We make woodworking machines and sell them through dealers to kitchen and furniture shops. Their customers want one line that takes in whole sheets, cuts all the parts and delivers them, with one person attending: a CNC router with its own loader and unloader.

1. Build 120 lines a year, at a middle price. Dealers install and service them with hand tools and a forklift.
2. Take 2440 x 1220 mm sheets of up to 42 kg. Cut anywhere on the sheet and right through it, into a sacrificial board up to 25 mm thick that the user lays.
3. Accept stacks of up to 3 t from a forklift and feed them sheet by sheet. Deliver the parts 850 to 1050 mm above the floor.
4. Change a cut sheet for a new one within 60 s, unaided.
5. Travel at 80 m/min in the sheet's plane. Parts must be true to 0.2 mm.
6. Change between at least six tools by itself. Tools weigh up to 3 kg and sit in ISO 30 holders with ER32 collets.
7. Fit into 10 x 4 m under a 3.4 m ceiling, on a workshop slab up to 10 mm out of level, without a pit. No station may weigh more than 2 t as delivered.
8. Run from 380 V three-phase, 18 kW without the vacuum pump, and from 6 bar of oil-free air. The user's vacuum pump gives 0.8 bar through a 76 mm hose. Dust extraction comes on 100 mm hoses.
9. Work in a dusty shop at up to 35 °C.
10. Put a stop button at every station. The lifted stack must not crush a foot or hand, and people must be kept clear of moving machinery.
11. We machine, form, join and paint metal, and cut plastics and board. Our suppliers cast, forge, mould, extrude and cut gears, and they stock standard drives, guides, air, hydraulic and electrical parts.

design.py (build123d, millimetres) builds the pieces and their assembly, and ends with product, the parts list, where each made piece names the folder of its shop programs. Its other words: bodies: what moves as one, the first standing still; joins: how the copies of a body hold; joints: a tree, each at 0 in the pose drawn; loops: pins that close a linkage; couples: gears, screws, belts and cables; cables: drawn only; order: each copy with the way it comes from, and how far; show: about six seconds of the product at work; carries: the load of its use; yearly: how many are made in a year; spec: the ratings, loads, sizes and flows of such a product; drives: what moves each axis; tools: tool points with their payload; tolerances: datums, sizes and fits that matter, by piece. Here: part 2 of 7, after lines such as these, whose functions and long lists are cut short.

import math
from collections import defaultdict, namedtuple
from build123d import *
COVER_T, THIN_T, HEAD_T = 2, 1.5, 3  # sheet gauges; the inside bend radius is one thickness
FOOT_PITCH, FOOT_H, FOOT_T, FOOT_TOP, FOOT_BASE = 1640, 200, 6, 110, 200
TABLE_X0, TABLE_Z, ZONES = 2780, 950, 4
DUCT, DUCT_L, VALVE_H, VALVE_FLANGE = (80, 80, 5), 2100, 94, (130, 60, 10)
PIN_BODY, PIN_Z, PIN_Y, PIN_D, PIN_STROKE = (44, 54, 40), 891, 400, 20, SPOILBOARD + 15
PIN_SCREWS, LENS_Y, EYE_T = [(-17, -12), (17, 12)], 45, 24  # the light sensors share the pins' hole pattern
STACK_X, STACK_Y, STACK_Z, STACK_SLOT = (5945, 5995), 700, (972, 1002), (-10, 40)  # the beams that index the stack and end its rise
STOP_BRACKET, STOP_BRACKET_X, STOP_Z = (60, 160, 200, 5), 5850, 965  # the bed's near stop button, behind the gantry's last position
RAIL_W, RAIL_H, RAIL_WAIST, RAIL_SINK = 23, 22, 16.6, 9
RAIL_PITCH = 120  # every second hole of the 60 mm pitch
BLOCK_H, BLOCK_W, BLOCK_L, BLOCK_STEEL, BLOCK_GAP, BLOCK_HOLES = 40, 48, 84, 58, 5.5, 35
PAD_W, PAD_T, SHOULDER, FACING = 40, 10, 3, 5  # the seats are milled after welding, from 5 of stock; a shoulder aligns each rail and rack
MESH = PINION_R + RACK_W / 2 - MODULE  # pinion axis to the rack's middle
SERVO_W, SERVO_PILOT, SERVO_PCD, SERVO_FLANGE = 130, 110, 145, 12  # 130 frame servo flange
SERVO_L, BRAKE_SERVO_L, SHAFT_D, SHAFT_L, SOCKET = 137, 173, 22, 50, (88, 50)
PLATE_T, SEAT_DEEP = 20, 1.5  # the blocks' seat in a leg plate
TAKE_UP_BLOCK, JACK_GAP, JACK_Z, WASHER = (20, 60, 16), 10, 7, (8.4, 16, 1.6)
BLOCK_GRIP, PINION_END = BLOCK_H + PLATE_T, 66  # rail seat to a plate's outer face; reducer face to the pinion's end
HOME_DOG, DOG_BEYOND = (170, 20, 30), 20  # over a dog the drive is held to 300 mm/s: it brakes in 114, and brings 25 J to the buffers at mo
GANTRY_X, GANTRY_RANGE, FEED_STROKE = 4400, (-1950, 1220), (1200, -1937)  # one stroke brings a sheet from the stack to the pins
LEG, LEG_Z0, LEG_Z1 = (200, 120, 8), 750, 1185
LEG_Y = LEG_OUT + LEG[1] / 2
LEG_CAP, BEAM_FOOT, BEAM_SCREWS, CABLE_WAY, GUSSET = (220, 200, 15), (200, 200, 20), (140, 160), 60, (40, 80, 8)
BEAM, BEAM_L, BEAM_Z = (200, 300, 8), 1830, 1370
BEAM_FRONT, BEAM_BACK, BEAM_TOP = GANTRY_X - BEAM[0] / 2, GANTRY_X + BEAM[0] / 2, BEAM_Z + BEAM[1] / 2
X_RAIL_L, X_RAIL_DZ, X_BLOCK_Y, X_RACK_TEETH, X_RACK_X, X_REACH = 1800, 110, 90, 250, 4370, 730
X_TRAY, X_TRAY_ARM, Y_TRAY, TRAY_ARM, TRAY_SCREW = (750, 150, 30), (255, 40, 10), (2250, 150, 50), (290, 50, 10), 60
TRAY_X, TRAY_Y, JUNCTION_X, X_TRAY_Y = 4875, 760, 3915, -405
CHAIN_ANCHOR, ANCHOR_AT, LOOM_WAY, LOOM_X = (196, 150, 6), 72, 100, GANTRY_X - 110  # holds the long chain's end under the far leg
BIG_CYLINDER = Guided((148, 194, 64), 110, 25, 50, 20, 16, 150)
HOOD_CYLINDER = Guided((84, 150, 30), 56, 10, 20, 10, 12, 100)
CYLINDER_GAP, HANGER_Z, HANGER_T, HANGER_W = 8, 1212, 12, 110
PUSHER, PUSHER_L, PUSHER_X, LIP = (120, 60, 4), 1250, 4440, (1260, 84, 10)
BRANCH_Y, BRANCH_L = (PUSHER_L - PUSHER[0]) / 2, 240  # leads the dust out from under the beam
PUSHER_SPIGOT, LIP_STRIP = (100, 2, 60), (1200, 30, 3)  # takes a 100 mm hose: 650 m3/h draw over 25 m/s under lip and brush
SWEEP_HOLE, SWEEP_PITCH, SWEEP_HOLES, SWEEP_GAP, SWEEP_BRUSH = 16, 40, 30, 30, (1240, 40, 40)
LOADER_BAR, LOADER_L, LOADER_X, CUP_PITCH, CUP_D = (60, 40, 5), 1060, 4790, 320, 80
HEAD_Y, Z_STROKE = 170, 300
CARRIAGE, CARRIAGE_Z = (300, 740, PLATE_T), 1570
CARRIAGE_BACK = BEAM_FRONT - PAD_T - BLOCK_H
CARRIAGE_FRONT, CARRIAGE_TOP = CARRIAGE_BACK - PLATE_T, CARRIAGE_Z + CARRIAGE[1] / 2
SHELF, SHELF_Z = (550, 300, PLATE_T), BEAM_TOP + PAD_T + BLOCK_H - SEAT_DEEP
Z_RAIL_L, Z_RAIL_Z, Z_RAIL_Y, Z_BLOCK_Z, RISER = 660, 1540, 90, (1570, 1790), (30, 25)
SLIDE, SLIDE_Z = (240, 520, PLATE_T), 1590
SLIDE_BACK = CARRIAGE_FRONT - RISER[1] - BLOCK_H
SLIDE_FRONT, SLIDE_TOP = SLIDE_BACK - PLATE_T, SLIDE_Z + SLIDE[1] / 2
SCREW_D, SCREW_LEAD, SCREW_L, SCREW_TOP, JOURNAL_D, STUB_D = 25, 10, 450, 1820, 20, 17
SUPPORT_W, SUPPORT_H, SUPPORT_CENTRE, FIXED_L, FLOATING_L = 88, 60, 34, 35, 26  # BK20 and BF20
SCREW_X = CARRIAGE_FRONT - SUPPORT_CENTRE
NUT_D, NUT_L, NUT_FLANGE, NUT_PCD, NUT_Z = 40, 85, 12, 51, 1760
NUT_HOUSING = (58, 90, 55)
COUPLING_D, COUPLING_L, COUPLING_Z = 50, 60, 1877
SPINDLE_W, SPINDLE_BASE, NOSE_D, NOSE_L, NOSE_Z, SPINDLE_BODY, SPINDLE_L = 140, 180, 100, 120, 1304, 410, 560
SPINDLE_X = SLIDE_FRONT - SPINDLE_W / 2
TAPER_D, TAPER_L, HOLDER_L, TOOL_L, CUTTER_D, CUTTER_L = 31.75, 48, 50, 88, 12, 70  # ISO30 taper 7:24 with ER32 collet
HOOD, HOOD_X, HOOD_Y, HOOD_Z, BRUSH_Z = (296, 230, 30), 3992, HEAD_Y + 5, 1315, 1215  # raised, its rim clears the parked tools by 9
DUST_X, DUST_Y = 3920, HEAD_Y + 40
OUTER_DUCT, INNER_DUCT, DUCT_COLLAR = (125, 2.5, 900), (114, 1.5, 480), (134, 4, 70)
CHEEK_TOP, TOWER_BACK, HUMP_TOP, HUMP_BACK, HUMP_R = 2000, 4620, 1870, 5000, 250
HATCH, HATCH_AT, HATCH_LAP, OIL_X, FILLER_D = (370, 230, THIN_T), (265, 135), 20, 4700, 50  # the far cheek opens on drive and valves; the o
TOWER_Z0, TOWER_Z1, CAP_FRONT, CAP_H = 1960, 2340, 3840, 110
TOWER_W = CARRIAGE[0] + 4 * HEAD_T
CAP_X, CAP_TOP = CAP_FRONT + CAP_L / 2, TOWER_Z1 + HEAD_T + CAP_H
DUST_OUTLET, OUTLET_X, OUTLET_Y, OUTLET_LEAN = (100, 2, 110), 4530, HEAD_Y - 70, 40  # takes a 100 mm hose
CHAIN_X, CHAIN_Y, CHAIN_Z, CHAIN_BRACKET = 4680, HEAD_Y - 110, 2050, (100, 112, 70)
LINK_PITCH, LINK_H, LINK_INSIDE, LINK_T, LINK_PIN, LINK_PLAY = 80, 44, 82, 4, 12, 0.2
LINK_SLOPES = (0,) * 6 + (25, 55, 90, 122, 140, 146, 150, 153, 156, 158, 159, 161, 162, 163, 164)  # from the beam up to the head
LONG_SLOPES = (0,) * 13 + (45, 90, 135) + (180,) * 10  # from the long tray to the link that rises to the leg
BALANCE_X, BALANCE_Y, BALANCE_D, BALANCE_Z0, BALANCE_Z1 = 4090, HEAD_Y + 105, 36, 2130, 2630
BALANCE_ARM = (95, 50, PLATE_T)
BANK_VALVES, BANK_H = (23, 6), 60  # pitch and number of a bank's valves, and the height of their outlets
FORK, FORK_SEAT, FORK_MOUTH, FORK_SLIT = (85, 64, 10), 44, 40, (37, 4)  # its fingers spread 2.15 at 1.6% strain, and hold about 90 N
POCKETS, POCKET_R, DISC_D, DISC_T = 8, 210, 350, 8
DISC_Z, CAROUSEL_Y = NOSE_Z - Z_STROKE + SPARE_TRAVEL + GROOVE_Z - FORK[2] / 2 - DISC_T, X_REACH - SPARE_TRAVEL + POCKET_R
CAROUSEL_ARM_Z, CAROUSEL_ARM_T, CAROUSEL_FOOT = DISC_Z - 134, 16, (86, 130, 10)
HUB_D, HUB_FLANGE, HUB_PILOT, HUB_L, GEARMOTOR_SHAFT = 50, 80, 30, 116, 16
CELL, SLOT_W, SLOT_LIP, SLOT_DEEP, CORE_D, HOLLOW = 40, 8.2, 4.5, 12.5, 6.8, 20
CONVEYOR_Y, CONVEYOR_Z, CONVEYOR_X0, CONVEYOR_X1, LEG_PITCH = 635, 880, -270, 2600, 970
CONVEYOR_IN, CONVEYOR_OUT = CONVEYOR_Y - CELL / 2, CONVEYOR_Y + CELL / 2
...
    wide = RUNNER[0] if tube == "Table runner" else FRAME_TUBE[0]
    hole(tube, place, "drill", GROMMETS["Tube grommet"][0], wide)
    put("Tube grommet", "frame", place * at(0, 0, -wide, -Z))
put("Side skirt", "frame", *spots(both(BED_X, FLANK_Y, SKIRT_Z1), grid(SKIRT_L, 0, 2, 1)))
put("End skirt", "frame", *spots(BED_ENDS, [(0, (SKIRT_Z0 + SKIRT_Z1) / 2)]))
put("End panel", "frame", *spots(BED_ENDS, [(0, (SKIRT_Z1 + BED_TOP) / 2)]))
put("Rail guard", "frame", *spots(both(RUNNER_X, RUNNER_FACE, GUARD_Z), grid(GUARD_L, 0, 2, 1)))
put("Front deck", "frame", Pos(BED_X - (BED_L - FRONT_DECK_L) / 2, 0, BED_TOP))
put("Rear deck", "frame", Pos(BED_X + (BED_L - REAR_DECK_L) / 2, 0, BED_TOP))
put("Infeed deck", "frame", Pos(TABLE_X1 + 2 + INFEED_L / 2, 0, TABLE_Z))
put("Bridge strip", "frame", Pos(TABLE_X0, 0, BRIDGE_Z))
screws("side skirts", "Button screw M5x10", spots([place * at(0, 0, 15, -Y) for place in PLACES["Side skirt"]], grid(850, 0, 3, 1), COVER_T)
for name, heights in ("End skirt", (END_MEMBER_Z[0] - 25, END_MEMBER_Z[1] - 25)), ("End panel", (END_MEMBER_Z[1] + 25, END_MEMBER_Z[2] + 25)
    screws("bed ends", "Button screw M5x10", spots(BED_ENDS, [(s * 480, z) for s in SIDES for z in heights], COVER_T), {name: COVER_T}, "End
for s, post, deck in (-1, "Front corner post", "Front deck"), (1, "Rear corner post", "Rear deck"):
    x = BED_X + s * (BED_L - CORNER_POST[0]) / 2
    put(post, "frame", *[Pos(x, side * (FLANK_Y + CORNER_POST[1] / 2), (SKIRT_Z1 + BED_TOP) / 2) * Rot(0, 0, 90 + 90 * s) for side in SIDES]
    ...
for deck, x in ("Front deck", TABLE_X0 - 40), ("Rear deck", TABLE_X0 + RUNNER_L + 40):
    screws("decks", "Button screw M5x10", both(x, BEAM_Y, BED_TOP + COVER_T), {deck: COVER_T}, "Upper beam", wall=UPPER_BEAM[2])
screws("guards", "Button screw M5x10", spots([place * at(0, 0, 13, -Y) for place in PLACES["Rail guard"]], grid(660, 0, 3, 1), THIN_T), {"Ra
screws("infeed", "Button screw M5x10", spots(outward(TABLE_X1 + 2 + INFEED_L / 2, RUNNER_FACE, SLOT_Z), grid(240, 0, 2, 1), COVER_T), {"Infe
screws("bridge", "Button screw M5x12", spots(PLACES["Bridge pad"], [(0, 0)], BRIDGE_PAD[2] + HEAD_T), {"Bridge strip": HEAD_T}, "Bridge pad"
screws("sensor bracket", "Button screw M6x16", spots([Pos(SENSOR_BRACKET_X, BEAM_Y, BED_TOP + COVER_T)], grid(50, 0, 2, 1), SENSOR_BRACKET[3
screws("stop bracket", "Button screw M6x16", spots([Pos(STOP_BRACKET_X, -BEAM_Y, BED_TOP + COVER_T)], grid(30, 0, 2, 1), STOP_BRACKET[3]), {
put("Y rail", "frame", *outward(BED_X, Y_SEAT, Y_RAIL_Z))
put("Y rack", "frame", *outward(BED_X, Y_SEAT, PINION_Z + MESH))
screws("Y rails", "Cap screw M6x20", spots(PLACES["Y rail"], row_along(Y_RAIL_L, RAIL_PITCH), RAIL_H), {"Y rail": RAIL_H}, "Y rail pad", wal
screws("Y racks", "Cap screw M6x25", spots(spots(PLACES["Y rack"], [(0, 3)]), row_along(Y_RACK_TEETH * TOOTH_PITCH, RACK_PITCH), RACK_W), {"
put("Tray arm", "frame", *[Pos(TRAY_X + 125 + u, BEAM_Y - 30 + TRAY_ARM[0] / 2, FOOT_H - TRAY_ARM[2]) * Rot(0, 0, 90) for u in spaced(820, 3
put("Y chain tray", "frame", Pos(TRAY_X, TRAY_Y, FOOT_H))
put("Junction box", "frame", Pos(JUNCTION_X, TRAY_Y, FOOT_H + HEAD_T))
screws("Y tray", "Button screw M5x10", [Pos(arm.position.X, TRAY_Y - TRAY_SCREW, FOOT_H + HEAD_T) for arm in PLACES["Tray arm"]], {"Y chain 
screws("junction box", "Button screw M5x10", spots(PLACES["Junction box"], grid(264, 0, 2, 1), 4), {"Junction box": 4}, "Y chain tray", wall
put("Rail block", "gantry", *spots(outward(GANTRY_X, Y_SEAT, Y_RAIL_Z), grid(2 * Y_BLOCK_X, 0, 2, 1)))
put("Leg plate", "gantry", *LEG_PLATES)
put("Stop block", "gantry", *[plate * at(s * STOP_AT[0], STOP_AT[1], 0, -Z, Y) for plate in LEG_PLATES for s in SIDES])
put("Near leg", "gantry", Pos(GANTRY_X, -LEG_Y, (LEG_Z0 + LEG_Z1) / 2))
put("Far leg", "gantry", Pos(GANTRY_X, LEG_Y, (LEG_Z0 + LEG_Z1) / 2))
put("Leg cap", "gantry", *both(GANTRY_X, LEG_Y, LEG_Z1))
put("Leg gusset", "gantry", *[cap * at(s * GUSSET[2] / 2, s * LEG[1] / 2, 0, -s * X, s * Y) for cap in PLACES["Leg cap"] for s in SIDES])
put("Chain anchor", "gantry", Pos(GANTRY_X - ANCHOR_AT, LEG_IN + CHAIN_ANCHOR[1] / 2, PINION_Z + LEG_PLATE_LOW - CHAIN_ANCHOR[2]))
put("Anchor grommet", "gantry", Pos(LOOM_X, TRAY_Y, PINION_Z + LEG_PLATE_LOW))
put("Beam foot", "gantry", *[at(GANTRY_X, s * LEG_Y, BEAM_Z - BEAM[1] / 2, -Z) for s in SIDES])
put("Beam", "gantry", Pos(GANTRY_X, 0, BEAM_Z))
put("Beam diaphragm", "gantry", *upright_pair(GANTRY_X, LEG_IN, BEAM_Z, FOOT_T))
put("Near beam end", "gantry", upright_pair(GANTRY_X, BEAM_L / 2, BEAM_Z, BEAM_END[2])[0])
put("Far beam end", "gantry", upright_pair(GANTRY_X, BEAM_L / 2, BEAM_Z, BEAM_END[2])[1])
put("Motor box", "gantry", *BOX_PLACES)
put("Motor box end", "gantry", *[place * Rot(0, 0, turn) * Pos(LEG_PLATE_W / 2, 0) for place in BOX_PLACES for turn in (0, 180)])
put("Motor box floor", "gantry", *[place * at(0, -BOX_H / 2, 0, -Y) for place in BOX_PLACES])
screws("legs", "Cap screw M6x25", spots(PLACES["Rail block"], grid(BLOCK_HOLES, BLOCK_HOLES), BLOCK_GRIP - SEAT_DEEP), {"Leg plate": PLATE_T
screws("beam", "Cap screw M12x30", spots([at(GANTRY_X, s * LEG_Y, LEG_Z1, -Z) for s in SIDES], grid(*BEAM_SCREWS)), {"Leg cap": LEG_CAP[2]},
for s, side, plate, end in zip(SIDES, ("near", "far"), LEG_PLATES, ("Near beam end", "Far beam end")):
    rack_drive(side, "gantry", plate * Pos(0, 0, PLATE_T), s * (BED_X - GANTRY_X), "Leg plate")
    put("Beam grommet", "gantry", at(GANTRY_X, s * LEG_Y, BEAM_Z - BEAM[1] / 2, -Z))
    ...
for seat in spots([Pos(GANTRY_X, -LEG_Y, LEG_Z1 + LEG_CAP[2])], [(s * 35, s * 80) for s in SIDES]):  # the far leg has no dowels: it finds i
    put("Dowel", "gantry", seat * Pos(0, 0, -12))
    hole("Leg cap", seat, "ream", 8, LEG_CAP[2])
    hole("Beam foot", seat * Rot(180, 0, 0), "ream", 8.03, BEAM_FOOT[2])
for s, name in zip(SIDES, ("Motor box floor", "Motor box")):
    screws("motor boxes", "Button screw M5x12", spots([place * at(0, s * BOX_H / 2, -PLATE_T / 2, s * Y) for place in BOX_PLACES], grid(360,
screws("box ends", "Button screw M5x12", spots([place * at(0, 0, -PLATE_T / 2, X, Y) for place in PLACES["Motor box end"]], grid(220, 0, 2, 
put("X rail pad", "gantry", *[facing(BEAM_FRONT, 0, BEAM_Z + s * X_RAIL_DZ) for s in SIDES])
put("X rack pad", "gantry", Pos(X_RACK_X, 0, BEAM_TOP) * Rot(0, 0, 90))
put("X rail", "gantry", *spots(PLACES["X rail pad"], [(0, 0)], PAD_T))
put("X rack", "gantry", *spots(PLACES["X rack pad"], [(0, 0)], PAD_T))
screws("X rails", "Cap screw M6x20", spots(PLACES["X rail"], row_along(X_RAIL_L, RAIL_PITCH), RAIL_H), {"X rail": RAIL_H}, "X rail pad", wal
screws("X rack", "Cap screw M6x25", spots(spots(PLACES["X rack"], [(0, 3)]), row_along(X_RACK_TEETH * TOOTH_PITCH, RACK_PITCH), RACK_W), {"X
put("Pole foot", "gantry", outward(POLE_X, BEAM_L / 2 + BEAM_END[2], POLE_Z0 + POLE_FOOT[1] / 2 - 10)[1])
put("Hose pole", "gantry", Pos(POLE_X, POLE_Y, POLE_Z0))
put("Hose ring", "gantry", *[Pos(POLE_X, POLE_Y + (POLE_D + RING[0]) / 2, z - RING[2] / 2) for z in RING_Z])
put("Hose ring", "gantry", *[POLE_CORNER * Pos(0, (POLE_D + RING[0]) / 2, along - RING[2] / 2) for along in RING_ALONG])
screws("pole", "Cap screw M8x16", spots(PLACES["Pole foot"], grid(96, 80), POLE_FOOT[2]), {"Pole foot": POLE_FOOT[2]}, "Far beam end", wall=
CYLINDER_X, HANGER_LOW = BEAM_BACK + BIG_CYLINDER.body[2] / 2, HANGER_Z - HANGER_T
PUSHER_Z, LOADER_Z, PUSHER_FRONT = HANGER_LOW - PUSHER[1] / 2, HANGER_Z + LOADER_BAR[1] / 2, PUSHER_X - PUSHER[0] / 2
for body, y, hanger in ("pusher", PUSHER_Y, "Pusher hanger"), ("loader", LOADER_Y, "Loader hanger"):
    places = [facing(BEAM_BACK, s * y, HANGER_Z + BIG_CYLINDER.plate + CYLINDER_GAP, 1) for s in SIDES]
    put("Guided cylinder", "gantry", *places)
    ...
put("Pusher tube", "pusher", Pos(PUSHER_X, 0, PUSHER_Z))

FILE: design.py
put("Pusher branch", "pusher", Pos(PUSHER_X, BRANCH_Y, PUSHER_Z))
put("Pusher cap", "pusher", outward(PUSHER_X, PUSHER_L / 2, PUSHER_Z)[0], facing(PUSHER_X + BRANCH_L, BRANCH_Y, PUSHER_Z, 1))
put("Pusher spigot", "pusher", Pos(PUSHER_FRONT + BRANCH_L, BRANCH_Y, HANGER_LOW))
put("Pusher lip", "pusher", facing(PUSHER_FRONT, 0, TABLE_Z + BIG_CYLINDER.stroke + 2 + LIP[1] / 2))
put("Sweep brush", "pusher", Pos(PUSHER_FRONT + SWEEP_GAP, 0, HANGER_LOW - PUSHER[1]))
hole("Pusher branch", PLACES["Pusher spigot"][0], "drill", PUSHER_SPIGOT[0] - 5, PUSHER[2])
for y in spaced(SWEEP_PITCH, SWEEP_HOLES):  # they draw from the slot between lip and brush, which reaches down to the table
    hole("Pusher tube", at(PUSHER_FRONT + SWEEP_GAP - 12, y, HANGER_LOW - PUSHER[1], -Z), "drill", SWEEP_HOLE, PUSHER[2])
screws("sweep brush", "Button screw M5x10", spots([PLACES["Sweep brush"][0] * at(SWEEP_BRUSH[1] - 6, 0, -2, -Z)], grid(0, 260, 1, 5)), {"Sweep brush": 2}, "Pusher tube", wall=PUSHER[2])
put("Lip strip", "pusher", facing(PUSHER_FRONT - LIP[2], 0, PUSHER_Z))
screws("lip", "Button screw M5x20", spots(PLACES["Lip strip"], grid(230, 0, 6, 1), LIP_STRIP[2]), {"Lip strip": LIP_STRIP[2], "Pusher lip": LIP[2]}, "Pusher tube", wall=PUSHER[2])
put("Loader bar", "loader", Pos(LOADER_X, 0, LOADER_Z))
put("Loader cap", "loader", *outward(LOADER_X, LOADER_L / 2, LOADER_Z))
put("Cup holder", "loader", *[at(LOADER_X, y, HANGER_Z, -Z) for y in spaced(CUP_PITCH, 4)])
for k, seat in enumerate(PLACES["Cup holder"]):
    put("Suction cup", f"cup {k + 1}", seat)
    hole("Loader bar", seat, "tap", 16, LOADER_BAR[2], pitch=1)
    hole("Loader bar", seat * at(0, 0, -LOADER_BAR[1], -Z), "drill", METRIC[16].clear, LOADER_BAR[2])
put("Ejector", "loader", Pos(LOADER_X, 0, HANGER_Z + LOADER_BAR[1]))
hole("Loader bar", PLACES["Ejector"][0], "tap", 10, LOADER_BAR[2], pitch=1)
put("Valve bank", "gantry", facing(BEAM_BACK, 0, BEAM_Z - 40, 1))
put("Air unit", "gantry", facing(BEAM_BACK, 720, BEAM_Z, 1))
screws("air", "Button screw M5x12", spots(PLACES["Valve bank"], grid(164, 0, 2, 1), 4), {"Valve bank": 4}, "Beam", wall=BEAM[2])
screws("air", "Button screw M5x12", spots(PLACES["Air unit"], grid(124, 0, 2, 1), 4), {"Air unit": 4}, "Beam", wall=BEAM[2])

# Carousel
LEG_FRONT = GANTRY_X - LEG[0] / 2
CAROUSEL = Pos(SPINDLE_X, CAROUSEL_Y, 0)
put("Carousel foot", "gantry", facing(LEG_FRONT, LEG_Y, CAROUSEL_ARM_Z + CAROUSEL_ARM_T / 2))
put("Carousel arm", "gantry", CAROUSEL * Pos(0, 0, CAROUSEL_ARM_Z))
put("Carousel motor", "gantry", CAROUSEL * Pos(0, 0, CAROUSEL_ARM_Z))
put("Carousel shaft", "carousel", CAROUSEL * Pos(0, 0, CAROUSEL_ARM_Z))
put("Carousel hub", "carousel", CAROUSEL * Pos(0, 0, DISC_Z - HUB_L))
put("Carousel disc", "carousel", CAROUSEL * Pos(0, 0, DISC_Z))
put("Tool fork", "carousel", *[CAROUSEL * Rot(0, 0, k * 360 / POCKETS) * Pos(POCKET_R, 0, DISC_Z + DISC_T) for k in range(POCKETS)])
screws("carousel foot", "Cap screw M8x20", spots(PLACES["Carousel foot"], grid(50, 90), CAROUSEL_FOOT[2]), {"Carousel foot": CAROUSEL_FOOT[2]}, "Far leg", wall=LEG[2])
screws("carousel motor", "Cap screw M5x25", spots(PLACES["Carousel arm"], circle(70), CAROUSEL_ARM_T), {"Carousel arm": CAROUSEL_ARM_T}, "Carousel motor")
HUB_SEATS = [CAROUSEL * at(HUB_D / 2, 0, DISC_Z - HUB_L + z, X, Y) for z in (14, 28)]
screws("hub", "Cap screw M6x35", HUB_SEATS[:1], {}, "Carousel hub", wall=(HUB_D - GEARMOTOR_SHAFT) / 2, sink=-17)  # its head is the dog that marks pocket 1
screws("hub", "Set screw M6x16", HUB_SEATS[1:], {}, "Carousel hub", wall=(HUB_D - GEARMOTOR_SHAFT) / 2, sink=2)
screws("disc", "Button screw M6x20", spots(PLACES["Carousel disc"], circle(65), DISC_T), {"Carousel disc": DISC_T}, "Carousel hub", wall=12)
screws("forks", "Button screw M5x20", spots(PLACES["Tool fork"], [(-54, -20), (-54, 20)], FORK[2]), {"Tool fork": FORK[2]}, "Carousel disc", wall=DISC_T)

# Carriage and ball screw
X_BLOCKS = spots([facing(BEAM_FRONT - PAD_T, HEAD_Y, BEAM_Z)], grid(2 * X_BLOCK_Y, 2 * X_RAIL_DZ))
Z_BLOCKS = [at(CARRIAGE_FRONT - RISER[1], HEAD_Y + s * Z_RAIL_Y, z, -X, Z) for s in SIDES for z in Z_BLOCK_Z]
SCREW, SHELF_TOP, Z_SERVO_Z = Pos(SCREW_X, HEAD_Y, 0), SHELF_Z + PLATE_T, CARRIAGE_TOP + PLATE_T
put("Rail block", "carriage", *X_BLOCKS)
put("Carriage plate", "carriage", facing(CARRIAGE_BACK, HEAD_Y, CARRIAGE_Z) * Rot(0, 0, 90))
put("Shelf", "carriage", Pos(CARRIAGE_BACK + SHELF[0] / 2, HEAD_Y, SHELF_Z))
put("Z riser", "carriage", *[at(CARRIAGE_FRONT, HEAD_Y + s * Z_RAIL_Y, Z_RAIL_Z, -X, Z) for s in SIDES])
put("Z rail", "carriage", *spots(PLACES["Z riser"], [(0, 0)], RISER[1]))
put("Fixed support", "carriage", SCREW * Pos(0, 0, SCREW_TOP))
put("Floating support", "carriage", SCREW * Pos(0, 0, SCREW_TOP - SCREW_L - FLOATING_L))
put("Motor plate", "carriage", SCREW * Pos(0, 0, CARRIAGE_TOP))
put("Brake servo case", "carriage", SCREW * Pos(0, 0, Z_SERVO_Z) * Rot(0, 0, -90))
put("Brake servo rotor", "ball screw", SCREW * Pos(0, 0, Z_SERVO_Z))
put("Ball screw", "ball screw", SCREW * Pos(0, 0, SCREW_TOP))
put("Fixed inner rings", "ball screw", SCREW * Pos(0, 0, SCREW_TOP))
put("Floating inner ring", "ball screw", SCREW * Pos(0, 0, SCREW_TOP - SCREW_L - 12))
put("Lock nut", "ball screw", SCREW * Pos(0, 0, SCREW_TOP + FIXED_L + 6))
put("Coupling", "ball screw", SCREW * Pos(0, 0, COUPLING_Z))
rack_drive("cross", "carriage", Pos(X_RACK_X + MESH, HEAD_Y, SHELF_TOP) * Rot(0, 0, 90), HEAD_Y, "Shelf")
put("Servo plug", "carriage", PLACES["Brake servo case"][0] * at(0, *SOCKET, Y, Z))
screws("carriage", "Cap screw M6x20", spots(X_BLOCKS, grid(BLOCK_HOLES, BLOCK_HOLES), BLOCK_GRIP), {"Carriage plate": PLATE_T}, "Rail block", sink=6.5)
screws("shelf", "Cap screw M8x25", [facing(CARRIAGE_FRONT, HEAD_Y + y, SHELF_Z + PLATE_T / 2) for y in (-125, -45, 45, 125)], {"Carriage plate": PLATE_T}, "Shelf", sink=9)
screws("Z rails", "Cap screw M6x50", spots(PLACES["Z rail"], row_along(Z_RAIL_L, RAIL_PITCH), RAIL_H), {"Z rail": RAIL_H, "Z riser": RISER[1]}, "Carriage plate", wall=PLATE_T, sink=RAIL_SINK)
for name, z in ("Fixed support", SCREW_TOP + FIXED_L / 2), ("Floating support", SCREW_TOP - SCREW_L - FLOATING_L / 2):
    screws("supports", "Cap screw M8x65", spots([facing(CARRIAGE_FRONT, HEAD_Y, z)], grid(70, 0, 2, 1), SUPPORT_H), {name: SUPPORT_H}, "Carriage plate", wall=PLATE_T, sink=9)
screws("motor plate", "Cap screw M8x35", [Pos(CARRIAGE_BACK - PLATE_T / 2, HEAD_Y + y, Z_SERVO_Z) for y in (-125, -85, 85, 125)], {"Motor plate": PLATE_T}, "Carriage plate")
screws("Z servo", "Cap screw M8x25", spots(PLACES["Brake servo case"], circle(SERVO_PCD), SERVO_FLANGE), {"Brake servo case": SERVO_FLANGE}, "Motor plate", wall=PLATE_T)
X_EYE, CARRIAGE_RANGE = Pos(GANTRY_X + 68, HEAD_Y + 115, SHELF_TOP), (-X_REACH - HEAD_Y, X_REACH - HEAD_Y)
home_switch("carriage", X_EYE, "Shelf", PLATE_T, SHELF_TOP - BEAM_TOP - HOME_DOG[2] - 2)
home_switch("carriage", facing(CARRIAGE_BACK, HEAD_Y + 34, NUT_Z - 15, 1), "Carriage plate", PLATE_T, PLATE_T + 5)
home_switch("gantry", CAROUSEL * at(45, 0, CAROUSEL_ARM_Z, -Z), "Carousel arm", CAROUSEL_ARM_T, CAROUSEL_ARM_T + 9)
put("Home dog", "gantry", *[X_EYE * Pos(0, y, BEAM_TOP - SHELF_TOP) * Rot(0, 0, 90) for y in dog_places(CARRIAGE_RANGE)])
put("Oil pump", "carriage", Pos(OIL_X, HEAD_Y, SHELF_TOP))
screws("oil pump", "Button screw M5x16", spots(PLACES["Oil pump"], grid(0, 184, 1, 2), 4), {"Oil pump": 4}, "Shelf", wall=PLATE_T)
put("Valve bank", "carriage", Pos(4590, HEAD_Y, SHELF_TOP) * Rot(0, 0, 90))
put("Valve bank", "frame", outward(DUCT_X, DUCT[0] / 2, DUCT_Z)[1])
for bank, row, seat, wall in zip(PLACES["Valve bank"][1:], ("head valves", "bed valves"), ("Shelf", "Vacuum duct"), (PLATE_T, DUCT[2])):
    screws(row, "Button screw M5x12", spots([bank], grid(164, 0, 2, 1), 4), {"Valve bank": 4}, seat, wall=wall)
put("Seal regulator", "carriage", PLACES["Valve bank"][1] * Pos(spaced(*BANK_VALVES)[2], 0, BANK_H))  # feeds the spindle's air seal
hole("Valve bank", PLACES["Seal regulator"][0], "blind", 5, 5)

# Slide, spindle and hood
NOSE = Pos(SPINDLE_X, HEAD_Y, NOSE_Z)
HOOD_LIFT = at(SPINDLE_X - 10, HEAD_Y - SPINDLE_W / 2, HOOD_Z + HOOD_CYLINDER.plate + CYLINDER_GAP + HOOD_CYLINDER.stroke, -Y)
put("Rail block", "slide", *Z_BLOCKS)
put("Slide plate", "slide", facing(SLIDE_BACK, HEAD_Y, SLIDE_Z) * Rot(0, 0, 90))
put("Nut housing", "slide", SCREW * Pos(0, 0, NUT_Z - NUT_HOUSING[2]))
put("Ball nut", "slide", SCREW * Pos(0, 0, NUT_Z))
put("Spindle housing", "slide", NOSE)
put("Spindle head", "slide", NOSE * Pos(0, 0, SPINDLE_BODY))
put("Spindle shaft", "spindle", NOSE)
put("Tool holder", "spindle", NOSE)
put("Cutter", "spindle", NOSE * Pos(0, 0, -TOOL_L))
put("Balance arm", "slide", Pos(SLIDE_BACK - BALANCE_ARM[0] / 2, HEAD_Y + (SLIDE[0] - BALANCE_ARM[1]) / 2, SLIDE_TOP))
put("Hood cylinder", "slide", HOOD_LIFT)
put("Hood rod", "hood", HOOD_LIFT * Pos(0, -HOOD_CYLINDER.stroke))
put("Hood", "hood", Pos(HOOD_X, HOOD_Y, HOOD_Z))
put("Brush", "hood", Pos(HOOD_X, HOOD_Y, BRUSH_Z))
put("Inner duct", "hood", Pos(DUST_X, DUST_Y, HOOD_Z))
screws("ball nut", "Cap screw M6x25", spots(PLACES["Ball nut"], circle(NUT_PCD), NUT_FLANGE), {"Ball nut": NUT_FLANGE}, "Nut housing")
screws("slide", "Cap screw M6x20", spots(Z_BLOCKS, grid(BLOCK_HOLES, BLOCK_HOLES), BLOCK_GRIP), {"Slide plate": PLATE_T}, "Rail block", sink=6.5)
screws("slide", "Cap screw M8x25", spots([facing(SLIDE_FRONT, HEAD_Y, NUT_Z - NUT_HOUSING[2] / 2)], grid(66, 32)), {"Slide plate": PLATE_T}, "Nut housing", sink=9)
screws("spindle", "Cap screw M8x30", spots([facing(SLIDE_FRONT, HEAD_Y, NOSE_Z + 270)], grid(160, 100, 2, 3), 15), {"Spindle housing": 15}, "Slide plate", wall=PLATE_T)
screws("balance arm", "Cap screw M6x30", spots(PLACES["Balance arm"], [((BALANCE_ARM[0] - PLATE_T) / 2, s * 13) for s in SIDES], PLATE_T), {"Balance arm": PLATE_T}, "Slide plate")
screws("hood cylinder", "Cap screw M5x30", spots([HOOD_LIFT], [(-17, 30), (17, 120)], HOOD_CYLINDER.body[2]), {"Hood cylinder": HOOD_CYLINDER.body[2]}, "Spindle housing", sink=7)
screws("hood", "Button screw M5x12", spots([at(SPINDLE_X - 10, HEAD_Y - (SPINDLE_W + HOOD_CYLINDER.body[2]) / 2, HOOD_Z, -Z)], grid(28, 0, 2, 1), COVER_T), {"Hood": COVER_T}, "Hood rod", wall=HOOD_CYLINDER.plate)
screws("brush", "Button screw M5x10", spots([Pos(0, HOOD_Y) * p for p in outward(HOOD_X, HOOD[1] / 2, HOOD_Z - 20)], grid(220, 0, 2, 1)), {"Hood": COVER_T}, "Brush", wall=6)

# Head covers and dust duct
CHEEK_X = CARRIAGE_FRONT + PLATE_T / 2
CHEEKS = ("Cheek", "Far cheek")
for name, place in zip(CHEEKS, upright_pair(CARRIAGE_FRONT, CARRIAGE[0] / 2, SHELF_Z, HEAD_T)):
    put(name, "carriage", Pos(0, HEAD_Y) * place)
put("Hatch", "carriage", PLACES["Far cheek"][0] * at(*HATCH_AT, 0, -Z))
screws("hatch", "Button screw M5x10", spots(PLACES["Hatch"], grid(HATCH[0] - HATCH_LAP, HATCH[1] - HATCH_LAP), HATCH[2]), {"Hatch": HATCH[2]}, "Far cheek", wall=HEAD_T)
put("Hump", "carriage", Pos(TOWER_BACK, HEAD_Y, SHELF_Z))
put("Tower side", "carriage", *[Pos(0, HEAD_Y) * p for p in upright_pair(TOWER_BACK, TOWER_W / 2 - HEAD_T, TOWER_Z0, HEAD_T)])
put("Tower back", "carriage", facing(TOWER_BACK, HEAD_Y, TOWER_Z0, 1))
put("Cap floor", "carriage", Pos(CAP_X, HEAD_Y, TOWER_Z1))
put("Cap", "carriage", Pos(CAP_X, HEAD_Y, CAP_TOP))
put("Duct collar", "carriage", Pos(DUST_X, DUST_Y, TOWER_Z1 - DUCT_COLLAR[2]))
put("Outer duct", "carriage", Pos(DUST_X, DUST_Y, TOWER_Z1 - OUTER_DUCT[2]))
put("Dust outlet", "carriage", Pos(OUTLET_X, OUTLET_Y, CAP_TOP) * Rot(0, OUTLET_LEAN, 0))
CHANNEL = Vector(OUTLET_X - DUST_X, OUTLET_Y - DUST_Y)
put("Baffle", "carriage", *[at((DUST_X + OUTLET_X) / 2, (DUST_Y + OUTLET_Y) / 2, TOWER_Z1 + HEAD_T, Z, s * CHANNEL) for s in SIDES])
put("Balance cylinder", "carriage", Pos(BALANCE_X, BALANCE_Y, CAP_TOP))
put("Balance rod", "slide", Pos(BALANCE_X, BALANCE_Y, SLIDE_TOP + PLATE_T))
hole("Balance arm", PLACES["Balance rod"][0], "tap", 10, PLATE_T)
for k, name in enumerate(CHEEKS):
    for x, z, into in (CHEEK_X, 1660, "Carriage plate"), (CHEEK_X, 1880, "Carriage plate"), (4340, SHELF_Z + PLATE_T / 2, "Shelf"), (4760, SHELF_Z + PLATE_T / 2, "Shelf"):
        screws("cheeks", "Button screw M6x16", [Pos(0, HEAD_Y) * outward(x, CARRIAGE[0] / 2 + HEAD_T, z)[k]], {name: HEAD_T}, into)
    screws("tower", "Button screw M5x10", spots([Pos(0, HEAD_Y) * outward(4435, TOWER_W / 2, TOWER_Z0 + 20)[k]], grid(150, 0, 3, 1)), {"Tower side": HEAD_T}, name, wall=HEAD_T)
screws("balance", "Button screw M5x16", spots(PLACES["Balance cylinder"], grid(56, 0, 2, 1), 8), {"Balance cylinder": 8}, "Cap", wall=HEAD_T)

# Drag chains: each link has its x along the chain, and its first pin at the origin
Chain = namedtuple("Chain", "name fixed slopes links end")


def chain_span(slopes):
    return sum((X.rotate(Axis.Z, slope) * LINK_PITCH for slope in slopes), Vector())


def drag_chain(name, fixed, moving, start, slopes, end_turn):
    """The links from a fixed end in a tray to a moving one."""
    links = [start * Pos(chain_span(slopes[:k])) * Rot(0, 0, slope) for k, slope in enumerate(slopes)]
    for k, place in enumerate(links):
        put("Inner link" if k % 2 else "Outer link", f"{name} {k + 1}", place)
    end = start * Pos(chain_span(slopes)) * end_turn
    put("Chain end", moving, end)
    put("Chain end", fixed, start * Rot(0, 180, 0))
    return Chain(name, fixed, slopes, links, end)


LOW_PIN_Z, HIGH_PIN_Z = FOOT_H + HEAD_T + LINK_H / 2, PLACES["Chain anchor"][0].position.Z - LINK_H / 2
LONG_SLOPES += (180 - math.degrees(math.asin((HIGH_PIN_Z - LOW_PIN_Z - chain_span(LONG_SLOPES).Y) / LINK_PITCH)),)
CHAINS = {
    "carriage": drag_chain("link", "gantry", "carriage", facing(CHAIN_X, CHAIN_Y, CHAIN_Z) * Pos(-chain_span(LINK_SLOPES)), LINK_SLOPES, Rot(0, 180, 0)),
    "gantry": drag_chain("long link", "frame", "gantry", at(LOOM_X + 2 * LINK_PITCH, TRAY_Y, HIGH_PIN_Z, -Y) * Pos(-chain_span(LONG_SLOPES)), LONG_SLOPES, Rot(0, 0, 180)),
}
X_TRAY_Z, TOWER_OUT, WINDOW_Y = PLACES["Chain end"][1].position.Z - LINK_H / 2 - HEAD_T, TOWER_BACK + HEAD_T, HEAD_Y + 85
BEAM_EXIT = facing(BEAM_BACK, 60, X_TRAY_Z + 44, 1)
put("Chain bracket", "carriage", Pos(TOWER_OUT, CHAIN_Y + 75, CHAIN_Z - LINK_H / 2 - HEAD_T))
put("X chain tray", "gantry", Pos(CHAIN_X, X_TRAY_Y, X_TRAY_Z) * Rot(0, 0, 90))
put("X tray arm", "gantry", *spots([Pos(BEAM_BACK + X_TRAY_ARM[0] / 2, X_TRAY_Y, X_TRAY_Z)], grid(0, X_TRAY[0] - 100, 1, 2), -X_TRAY_ARM[2]))
hole("Beam", BEAM_EXIT, "drill", CABLE_WAY, BEAM[2])
put("Beam grommet", "gantry", BEAM_EXIT)
put("Tower grommet", "carriage", facing(TOWER_OUT, WINDOW_Y, CHAIN_Z + 15, 1))
hole("Tower back", PLACES["Tower grommet"][0], "drill", LOOM_WAY, HEAD_T)
screws("chain brackets", "Button screw M5x12", spots([PLACES["Chain bracket"][0] * facing(HEAD_T, 0, CHAIN_BRACKET[2] - 13, 1)], grid(CHAIN_BRACKET[0] - 30, 0, 2, 1)), {"Chain bracket": HEAD_T}, "Tower back", wall=HEAD_T)
screws("X tray", "Button screw M5x10", spots(PLACES["X chain tray"], grid(X_TRAY[0] - 100, 2 * TRAY_SCREW), HEAD_T), {"X chain tray": HEAD_T}, "X tray arm", wall=X_TRAY_ARM[2])

for end, row, bracket, wall in zip(PLACES["Chain end"], ["chain ends"] * 2 + ["long chain ends"] * 2, ("Chain bracket", "X chain tray", "Chain anchor", "Y chain tray"), (HEAD_T, HEAD_T, CHAIN_ANCHOR[2], HEAD_T)):
    screws(row, "Button screw M5x10", spots([end * at(60, LINK_T - LINK_H / 2, 0, Y)], grid(0, 66, 1, 2)), {"Chain end": LINK_T}, bracket, wall=wall)

# Conveyor frame
RAIL_LOW, RAIL_TOP, CONVEYOR_X = CONVEYOR_Z - CELL, CONVEYOR_Z + CELL, (CONVEYOR_X0 + CONVEYOR_X1) / 2
FRONT_TIE_L, REAR_TIE_L, CROSS_TIE_Z = LEG_PITCH - 1.5 * CELL, LEG_PITCH - CELL, TIE_Z + CELL / 2
HEAD_SINK = SLOT_DEEP + 0.5  # joint screws seat on the slot's floor
put("Conveyor rail", "frame", *[Pos(CONVEYOR_X, s * CONVEYOR_Y, CONVEYOR_Z) for s in SIDES])
put("Wide leg", "frame", *[Pos(0, s * CONVEYOR_Y, GLIDE_H + CONVEYOR_LEG_L / 2) for s in SIDES])
put("Middle leg", "frame", *[Pos(LEG_PITCH, s * CONVEYOR_Y, GLIDE_H + CONVEYOR_LEG_L / 2) for s in SIDES])
put("Rear leg", "frame", *[Pos(2 * LEG_PITCH, s * CONVEYOR_Y, GLIDE_H + CONVEYOR_LEG_L / 2) for s in SIDES])
put("Front tie", "frame", *[Pos(CELL + FRONT_TIE_L / 2, s * CONVEYOR_Y, TIE_Z) for s in SIDES])
put("Rear tie", "frame", *[Pos(1.5 * LEG_PITCH, s * CONVEYOR_Y, TIE_Z) for s in SIDES])
put("Cross tie", "frame", *[Pos(x, 0, CROSS_TIE_Z) * Rot(0, 0, 90) for x in (CELL / 2, LEG_PITCH, 2 * LEG_PITCH)])
put("Deck bar", "frame", *[Pos(CONVEYOR_X + u, 0, CONVEYOR_Z + CELL / 2) * Rot(0, 0, 90) for u in spaced(DECK_PITCH, 4)])
put("Deck pan", "frame", *[Pos(CONVEYOR_X + u, 0, DECK_Z) for u in spaced(DECK_PITCH, 3)])
put("Belt guide", "frame", *both(GUIDE_X0 + GUIDE_L / 2, CONVEYOR_OUT, RAIL_TOP))
for leg, cores in ("Wide leg", spaced(CELL, 2)), ("Middle leg", [LEG_PITCH]), ("Rear leg", [2 * LEG_PITCH]):
    for seat in [Pos(x, s * CONVEYOR_Y, RAIL_TOP) for s in SIDES for x in cores]:  # these heads pass down into the rail's hollow
        hole("Conveyor rail", seat, "drill", METRIC[8].cap + 1, CELL - HOLLOW / 2)
        screws("rails", "Cap screw M8x50", [seat * Pos(0, 0, -CELL - HOLLOW / 2)], {"Conveyor rail": CELL - HOLLOW / 2}, leg)
    screws("cross ties", "Button screw M8x60", spots(outward(cores[-1], CONVEYOR_OUT, CROSS_TIE_Z), grid(0, CELL, 1, 2)), {leg: CELL}, "Cross tie")
    for s in SIDES:
        put("Glide", "frame", at(cores[0], s * CONVEYOR_Y, GLIDE_H, -Z))
        hole(leg, PLACES["Glide"][-1], "blind", 8, 30)
for seat in spots([facing(-CELL, s * CONVEYOR_Y, TIE_Z, -1) for s in SIDES], grid(0, CELL, 1, 2)):  # and these into the wide leg's
    hole("Wide leg", seat, "drill", METRIC[8].cap + 1, CELL - HOLLOW / 2)
    screws("front tie", "Cap screw M8x50", [seat * Pos(0, 0, -CELL - HOLLOW / 2)], {"Wide leg": CELL - HOLLOW / 2}, "Front tie")
for x, leg, tie in (LEG_PITCH, "Middle leg", "Front tie"), (2 * LEG_PITCH, "Rear leg", "Rear tie"):
    screws(tie.lower(), "Cap screw M8x50", spots([facing(x + CELL / 2, s * CONVEYOR_Y, TIE_Z, 1) for s in SIDES], grid(0, CELL, 1, 2)), {leg: CELL}, tie, sink=HEAD_SINK)
screws("deck bars", "Button screw M8x60", spots(outward(CONVEYOR_X, CONVEYOR_OUT, CONVEYOR_Z + CELL / 2), grid(DECK_PITCH, 0, 4, 1)), {"Conveyor rail": CELL}, "Deck bar")
for x, z, way in (LEG_PITCH + CELL / 2, TIE_Z - CELL, 1), (LEG_PITCH + CELL / 2, RAIL_LOW, 1), (2 * LEG_PITCH - CELL / 2, RAIL_LOW, -1):
    put("Corner bracket", "frame", *[at(x, s * CONVEYOR_Y, z, -Z, way * X) for s in SIDES])
screws("brackets", "Button screw M6x16", [place * seat for place in PLACES["Corner bracket"] for seat in (Pos(24, 0, 5), at(5, 0, 24, X, Z))], {"Corner bracket": 5}, "T-nut")
screws("deck pans", "Button screw M6x12", [at(pan.position.X + u, s * (CONVEYOR_IN - COVER_T), CONVEYOR_Z + CELL / 2, -s * Y) for pan in PLACES["Deck pan"] for u in spaced(560, 2) for s in SIDES], {"Deck pan": COVER_T}, "T-nut")
screws("guides", "Button screw M6x12", spots(both(GUIDE_X0 + GUIDE_L / 2, CONVEYOR_Y, RAIL_TOP), grid(1300, 0, 3, 1), GUIDE[2]), {"Belt guide": GUIDE[2]}, "T-nut")

# Rollers, belt and gearmotor
ROLLER_END = ROLLER[2] / 2
WORM_BOX = at(DRIVE_X, -WORM_Y, ROLLER_Z, -Y)
BELT_MOTOR = Pos(DRIVE_X + WORM_CENTRES, -WORM_Y - WORM_W / 2, ROLLER_Z - WORM_NECK)
TAKE_UP = (200, 70)
TAKE_UP_X = TAIL_X + 40 - TAKE_UP[0] - JACK_GAP - TAKE_UP_BLOCK[0] / 2
put("Near head plate", "frame", upright_pair(DRIVE_X, CONVEYOR_OUT, ROLLER_Z, END_PLATE_T)[0])
put("Far head plate", "frame", upright_pair(DRIVE_X, CONVEYOR_OUT, ROLLER_Z, END_PLATE_T)[1])
put("Bearing housing", "frame", *outward(DRIVE_X, PLATE_OUT, ROLLER_Z))
put("Bearing insert", "drive roller", *outward(DRIVE_X, PLATE_OUT, ROLLER_Z))
put("Roller tube", "drive roller", at(DRIVE_X, ROLLER_END, ROLLER_Z, -Y))
put("Roller plug", "drive roller", *outward(DRIVE_X, ROLLER_END - PLUG_L, ROLLER_Z))
put("Drive journal", "drive roller", outward(DRIVE_X, ROLLER_END, ROLLER_Z)[0])
put("Idle journal", "drive roller", outward(DRIVE_X, ROLLER_END, ROLLER_Z)[1])
put("Key", "drive roller", Pos(DRIVE_X, -ROLLER_END - KEY_AT, ROLLER_Z + DRIVE_SHAFT_D / 2 - KEY_DEEP) * Rot(0, 0, 90))
put("Roller tube", "tail roller", at(TAIL_X, ROLLER_END, ROLLER_Z, -Y))
put("Bearing cup", "tail roller", *outward(TAIL_X, ROLLER_END - PLUG_L, ROLLER_Z))
put("Tail outer ring", "tail roller", *outward(TAIL_X, ROLLER_END - TAIL_BEARING[2], ROLLER_Z))
put("Tail inner ring", "frame", *PLACES["Tail outer ring"])
put("Tail axle", "frame", at(TAIL_X, CONVEYOR_OUT, ROLLER_Z, -Y))
put("Axle sleeve", "frame", *outward(TAIL_X, ROLLER_END, ROLLER_Z))
put("Take-up plate", "frame", *upright_pair(TAIL_X + 40 - TAKE_UP[0] / 2, CONVEYOR_OUT, CONVEYOR_Z, END_PLATE_T))
put("Take-up block", "frame", *outward(TAKE_UP_X, CONVEYOR_OUT, CONVEYOR_Z))
put("Belt", "frame", at((DRIVE_X + TAIL_X) / 2, 0, ROLLER_Z, -Y))
put("Torque post", "frame", at(DRIVE_X + TORQUE_ARM[0], -PLATE_OUT, ROLLER_Z, -Y))
put("Torque arm", "frame", WORM_BOX)
put("Worm case", "frame", WORM_BOX)
put("Worm cover", "frame", WORM_BOX * Pos(0, 0, WORM_W - 6))
put("Worm wheel", "drive roller", WORM_BOX)
put("Worm", "belt rotor", BELT_MOTOR)
put("Belt motor", "frame", BELT_MOTOR)
put("Belt motor cowl", "frame", BELT_MOTOR * Pos(0, 0, -MOTOR_L))
put("Belt motor rotor", "belt rotor", BELT_MOTOR)
put("Hopper face", "frame", *[facing(HOPPER_X + s * HOPPER_DEEP / 2, 0, HOPPER_TOP, s) for s in SIDES])
put("Hopper side", "frame", *both(HOPPER_X, CONVEYOR_OUT, HOPPER_TOP))
for k, plate in enumerate(("Near head plate", "Far head plate")):
    screws("head plates", "Button screw M6x20", spots([outward(-150, PLATE_OUT, CONVEYOR_Z)[k]], grid(120, CELL)), {plate: END_PLATE_T}, "T-nut")
    screws("bearing units", "Hex bolt M10x25", spots([PLACES["Bearing housing"][k]], grid(99, 0, 2, 1), 14), {"Bearing housing": 14}, plate, wall=END_PLATE_T)
    seats = spots([outward(HOPPER_X, PLATE_OUT, HOPPER_TOP - 32)[k]], grid(60, 0, 2, 1))
    screws("hopper", "Button screw M5x16", seats, {plate: END_PLATE_T}, "Hopper side", wall=THIN_T)
screws("inserts", "Set screw M6x6", [place * at(0, DRIVE_SHAFT_D / 2 + 4.5, 31.5, Y) for place in PLACES["Bearing insert"]], {}, "Bearing insert", wall=4.5, sink=-1.5)
screws("torque arm", "Hex bolt M8x16", spots([WORM_BOX * Rot(180, 0, 0)], circle(WORM_PCD), TORQUE_ARM[2]), {"Torque arm": TORQUE_ARM[2]}, "Worm case")
screws("worm box", "Cap screw M10x50", [WORM_BOX * Pos(TORQUE_ARM[0], 0)], {"Torque arm": TORQUE_EYE, "Torque post": WORM_Y - PLATE_OUT - TORQUE_EYE}, "Near head plate", wall=END_PLATE_T)
screws("belt motor", "Hex bolt M6x20", spots([BELT_MOTOR], circle(MOTOR_PCD), 10), {"Worm case": 10}, "Belt motor")
screws("tail axle", "Button screw M8x25", outward(TAIL_X, PLATE_OUT, ROLLER_Z), {"Take-up plate": END_PLATE_T}, "Tail axle")
screws("take-up", "Button screw M6x20", spots(outward(TAIL_X - 115, PLATE_OUT, CONVEYOR_Z), grid(50, CELL)), {"Take-up plate": END_PLATE_T}, "T-nut")
screws("take-up blocks", "Cap screw M6x20", spots(PLACES["Take-up block"][-2:], grid(0, CELL, 1, 2), TAKE_UP_BLOCK[2]), {"Take-up block": TAKE_UP_BLOCK[2]}, "T-nut", sink=6.5)
for s in SIDES:
    jack_screw("tension", "frame", facing(TAKE_UP_X - TAKE_UP_BLOCK[0] / 2, s * (CONVEYOR_OUT + JACK_Z), CONVEYOR_Z))
for name, place, plate in zip(("Reflector", "Photocell"), outward(CONVEYOR_X0 + 30, PLATE_OUT, PIN_Z), ("Near head plate", "Far head plate")):  # outside the parts' way
    put(name, "frame", place)
    screws("photocells", "Cap screw M5x30", spots([place], PIN_SCREWS, EYE_T), {name: EYE_T}, plate, wall=END_PLATE_T)

# Lift: the scissor frames have x along the arm and z toward the near side
BASE = at(PIVOT_X, 0, BASE_Z, -Y)
INNER = BASE * Rot(0, 0, ARM_ANGLE)
OUTER = at(PIVOT_X, 0, LIFT_Z - PIVOT_DROP, -Y) * Rot(0, 0, -ARM_ANGLE)
RAM_ENDS = {"outer arms": ("Ram bearer", OUTER * Pos(*RAM_FOOT)), "inner arms": ("Ram lug", INNER * Pos(*RAM_HEAD) * Rot(0, 0, 180))}
RAM_LOW, RAM_HIGH = (eye.position for _, eye in RAM_ENDS.values())
RAM_WAY = (RAM_HIGH - RAM_LOW).normalized()
JOIST_Z, JOIST_Y, TRACK_X = LIFT_Z - PLATFORM_T - JOIST[1] / 2, OUTER_Y - 15, PIVOT_X + ARM_L - 280

FORK_Z = [s * RAM_Y + side * (RAM_FORK - RAM_LUG_T) / 2 - RAM_LUG_T / 2 for s in (1, -1) for side in SIDES]


def arm_pair(frame, along, y):
    """Near and far place of a plate of the arms' thickness, from y outward."""
    return [frame * Pos(along, 0, y), frame * Pos(along, 0, -y - ARM_T)]


def pivot(frame, along, y, way, bushed, pinned, kind="Pivot", far_float=0):
    """A bush and a headed pin on each side, from y outward (1) or inward (-1); the pin is pressed into the piece behind the bush, up to its shoulder."""
    for turn, room in (0, 0), (180, far_float):
        head = frame * Pos(along, 0) * Rot(turn, 0, 0) * at(0, 0, y, way * Z)
        put(kind + " bush", bushed[turn > 0] if isinstance(bushed, tuple) else bushed, head * Pos(0, 0, -room))
        put("Long pivot pin" if room else kind + " pin", pinned, head * Pos(0, 0, -PIN_FLOAT - 2 * room))
        if kind == "Pivot":
            put("Pivot clip", pinned, head * Pos(0, 0, PIVOT_GRIP))


put("Lift foot", "frame", *[Pos(LIFT_X + u, s * BASE_Y, LIFT_FOOT[1] / 2) for s in SIDES for u in (-1080, 1080)])
put("Anchor tab", "frame", *[Pos(p.X, p.Y + math.copysign(BASE_TUBE[0] + ANCHOR_TAB[1], p.Y) / 2, 0) for p in (foot.position for foot in PLACES["Lift foot"])])
put("Base side", "frame", *[Pos(BASE_X0 + BASE_L / 2, s * BASE_Y, BASE_Z) for s in SIDES])
put("Pivot beam", "frame", Pos(BASE_X0 + PIVOT_BEAM[0] / 2, 0, BASE_Z))
put("Base end", "frame", Pos(BASE_X1 - BASE_TUBE[0] / 2, 0, BASE_Z))
put("Stack post", "frame", *[Pos(BASE_X1 + FOOT_T + STACK_POST[0] / 2, s * BASE_Y, (LIFT_Z + LIFT_FOOT[1]) / 2) for s in SIDES])
put("Base cap", "frame", *[facing(BASE_X1, s * BASE_Y, BASE_Z, 1) for s in SIDES])
put("Base lug", "frame", *arm_pair(BASE, 0, INNER_Y + ARM_PITCH))
put("Track tube", "frame", *both(TRACK_X, BASE_Y - (BASE_TUBE[0] + TRACK_TUBE[0]) / 2, TRACK_TUBE[1] / 2))
put("Base track", "frame", *both(TRACK_X, BASE_Y - (BASE_TUBE[0] + BASE_TRACK_W) / 2, TRACK_TUBE[1]))
put("Pack shelf", "frame", Pos(PIVOT_X - LUG_BACK + PACK_SHELF[0] / 2, 0, LIFT_FOOT[1] + 2 * PIVOT_BEAM[2]))
put("Power pack", "frame", PLACES["Pack shelf"][0] * Pos(50, 0, PACK_SHELF[2]))
screws("power pack", "Cap screw M8x20", spots(PLACES["Power pack"], grid(230, 80), 8), {"Power pack": 8}, "Pack shelf", wall=PACK_SHELF[2])
put("Prop pin", "frame", *[at(PROP_X[1], s * PLATFORM[1] / 2, BASE_Z - 0.25, -s * Y) for s in SIDES])
for x in PROP_X:
    hole("Base side", outward(x, PLATFORM[1] / 2, BASE_Z)[0], "drill", PROP_D, BASE_TUBE[0])
put("Inner arm", "inner arms", *arm_pair(INNER, ARM_L / 2, INNER_Y))
put("Centre boss", "inner arms", *arm_pair(INNER, ARM_L / 2, INNER_Y + ARM_T))
put("Torque tube", "inner arms", INNER * Pos(ARM_L / 2, 0))
put("Outer arm", "outer arms", *arm_pair(OUTER, ARM_L / 2, OUTER_Y))
put("Arm tie", "outer arms", OUTER * Pos(*TIE_AT))
put("Platform deck", "platform", Pos(LIFT_X, 0, LIFT_Z))
put("Platform beam", "platform", *both(LIFT_X, JOIST_Y, JOIST_Z))
put("Platform joist", "platform", *[Pos(LIFT_X + u, 0, JOIST_Z) for u in spaced(376, 7)])
put("Platform track", "platform", *both(TRACK_X, JOIST_Y + 5, JOIST_Z - JOIST[1] / 2 - TRACK[2]))
NEAR_LUG, FAR_LUG = arm_pair(at(PIVOT_X, 0, LIFT_Z - PIVOT_DROP, -Y), 0, OUTER_Y - ARM_PITCH)
put("Platform lug", "platform", NEAR_LUG, Pos(0, -LUG_FLOAT) * FAR_LUG)
WHEELS = dict(zip(("near low wheel", "far low wheel", "near high wheel", "far high wheel"), arm_pair(OUTER, ARM_L, OUTER_Y + ARM_PITCH) + arm_pair(INNER, ARM_L, INNER_Y + ARM_PITCH)))
for body, place in WHEELS.items():
    put("Scissor wheel", body, place)
pivot(INNER, 0, INNER_Y, 1, "inner arms", "frame")
pivot(OUTER, 0, OUTER_Y - ARM_PITCH, 1, "platform", "outer arms", far_float=LUG_FLOAT)
pivot(OUTER, ARM_L, OUTER_Y + ARM_PITCH + ARM_T, -1, ("near low wheel", "far low wheel"), "outer arms")
pivot(INNER, ARM_L, INNER_Y + ARM_PITCH + ARM_T, -1, ("near high wheel", "far high wheel"), "inner arms")
pivot(INNER, ARM_L / 2, OUTER_Y + ARM_T, -1, "outer arms", "inner arms", "Centre")
screws("centre pins", "Set screw M8x16", [boss * at(0, BOSS_D / 2, ARM_T / 2, Y) for boss in PLACES["Centre boss"]], {}, "Centre boss", wall=(BOSS_D - CENTRE.seat) / 2, sink=3)
EDGE_Z = LIFT_Z - PLATFORM[2] + 9
put("Safety edge", "platform", *outward(LIFT_X, PLATFORM[1] / 2 - PLATFORM_T, EDGE_Z))
put("End safety edge", "platform", *[facing(LIFT_X + s * (PLATFORM[0] / 2 - PLATFORM_T), 0, EDGE_Z, s) for s in SIDES])
for name, length in ("Safety edge", SAFETY_EDGE[0]), ("End safety edge", END_EDGE_L):
    screws("safety edges", "Button screw M4x10", spots(PLACES[name], grid(length / 2 - EDGE_SCREW_IN, 0, 3, 1), PLATFORM_T), {"Platform deck": PLATFORM_T}, name)
for name, bores in {
    "Inner arm": (PIVOT.bush, CENTRE.seat, PIVOT.seat), "Outer arm": (PIVOT.seat, CENTRE.bush, PIVOT.seat),
    "Centre boss": (CENTRE.seat,), "Platform lug": (PIVOT.bush,), "Base lug": (PIVOT.seat,),
}.items():
    for along, d in zip(spaced(ARM_L / 2, len(bores)), bores):
        hole(name, PLACES[name][0] * Pos(along, 0, ARM_T), "ream", d, ARM_T)
put("Ram barrel", "ram barrels", *[at(*(RAM_LOW + s * RAM_Y * Y), Y, RAM_WAY) for s in SIDES])
put("Ram rod", "ram rods", *[at(*(RAM_HIGH + s * RAM_Y * Y), Y, RAM_WAY) for s in SIDES])
for body, (lug, eye) in RAM_ENDS.items():
    heads = [eye * Rot(turn, 0, 0) * Pos(0, 0, RAM_Y - RAM_FORK / 2) for turn in (0, 180)]
    put(lug, body, *[eye * Pos(0, 0, z) for z in FORK_Z])
    hole(lug, PLACES[lug][0] * Pos(0, 0, RAM_LUG_T), "ream", RAM_EYE_D, RAM_LUG_T)
    put("Ram pin", body, *heads)
    put("Circlip", body, *spots(heads, [(0, 0)], RAM_FORK + PIN_FLOAT))
    screws("keepers", "Cap screw M6x20", [head * at(KEEPER_R, 0, -PIN_HEAD, -Z) for head in heads], {"Ram pin": PIN_HEAD}, lug, wall=RAM_LUG_T)
put("Stop station", "frame", facing(-CELL, -CONVEYOR_Y, RAIL_LOW - 70) * Rot(0, 0, 90), outward(PLACES["Stack post"][1].position.X, BASE_Y + STACK_POST[1] / 2, LIFT_Z - 80)[1] * Rot(0, 0, 90), outward(STOP_BRACKET_X, STACK_Y + STOP_BRACKET[3], STOP_Z)[0] * Rot(0, 0, 90))
put("Stop station head", "frame", *spots(PLACES["Stop station"], [(0, 0)], 50))
screws("belt stop", "Button screw M6x16", spots(PLACES["Stop station"][:1], grid(90, 0, 2, 1), 5), {"Stop station": 5}, "T-nut")
screws("lift stop", "Button screw M6x12", spots(PLACES["Stop station"][1:2], grid(90, 0, 2, 1), 5), {"Stop station": 5}, "Stack post", wall=STACK_POST[2])
screws("bed stop", "Button screw M6x12", spots(PLACES["Stop station"][2:], grid(90, 0, 2, 1), 5), {"Stop station": 5}, "Stop bracket", wall=STOP_BRACKET[3])

# Cabinet: its x runs from the door to the back
CABINET = Pos(*CABINET_AT) * Rot(0, 0, CABINET_TURN)
SHELL_X, SHELL_D = DOOR_D + DOOR_GAP, CABINET_D - DOOR_D - DOOR_GAP
DOOR, BACK = CABINET * facing(0, 0, 0), CABINET * facing(CABINET_D - COVER_T - BACKPLATE_GAP - BACKPLATE[2], 0, 0)
NEAR_WALL, FAR_WALL = [CABINET * p for p in outward(SHELL_X + SHELL_D / 2, CABINET_W / 2, 0)]
FAN_Z, VENT_Z, ISOLATOR_Z, HINGE_R, ENTRY_X, ENTRY_Y = 330, 1750, 1350, 6, 240, spaced(100, 4)
put("Cabinet shell", "frame", CABINET * Pos(CABINET_D, 0, CABINET_Z0 + CABINET_FLOOR_T))
put("Cabinet floor", "frame", CABINET * Pos(CABINET_FLOOR_X, 0, CABINET_Z0))
put("Cabinet roof", "frame", CABINET * Pos(SHELL_X, 0, CABINET_Z1))
put("Cabinet foot", "frame", *spots([PLACES["Cabinet floor"][0] * Rot(180, 0, 0)], grid(CABINET_FLOOR[0] - 50, CABINET_FLOOR[1] - 50)))
for seat in PLACES["Cabinet foot"]:
    hole("Cabinet floor", seat, "tap", 12, CABINET_FLOOR_T)
    put("Foot nut", "frame", seat)
put("Cabinet sill", "frame", CABINET * facing(SHELL_X, 0, CABINET_Z0 + CABINET_FLOOR_T + SILL[1] / 2, 1))
put("Entry grommet", "frame", *[CABINET * Pos(ENTRY_X, y, CABINET_Z0 + CABINET_FLOOR_T) for y in ENTRY_Y[:3]])
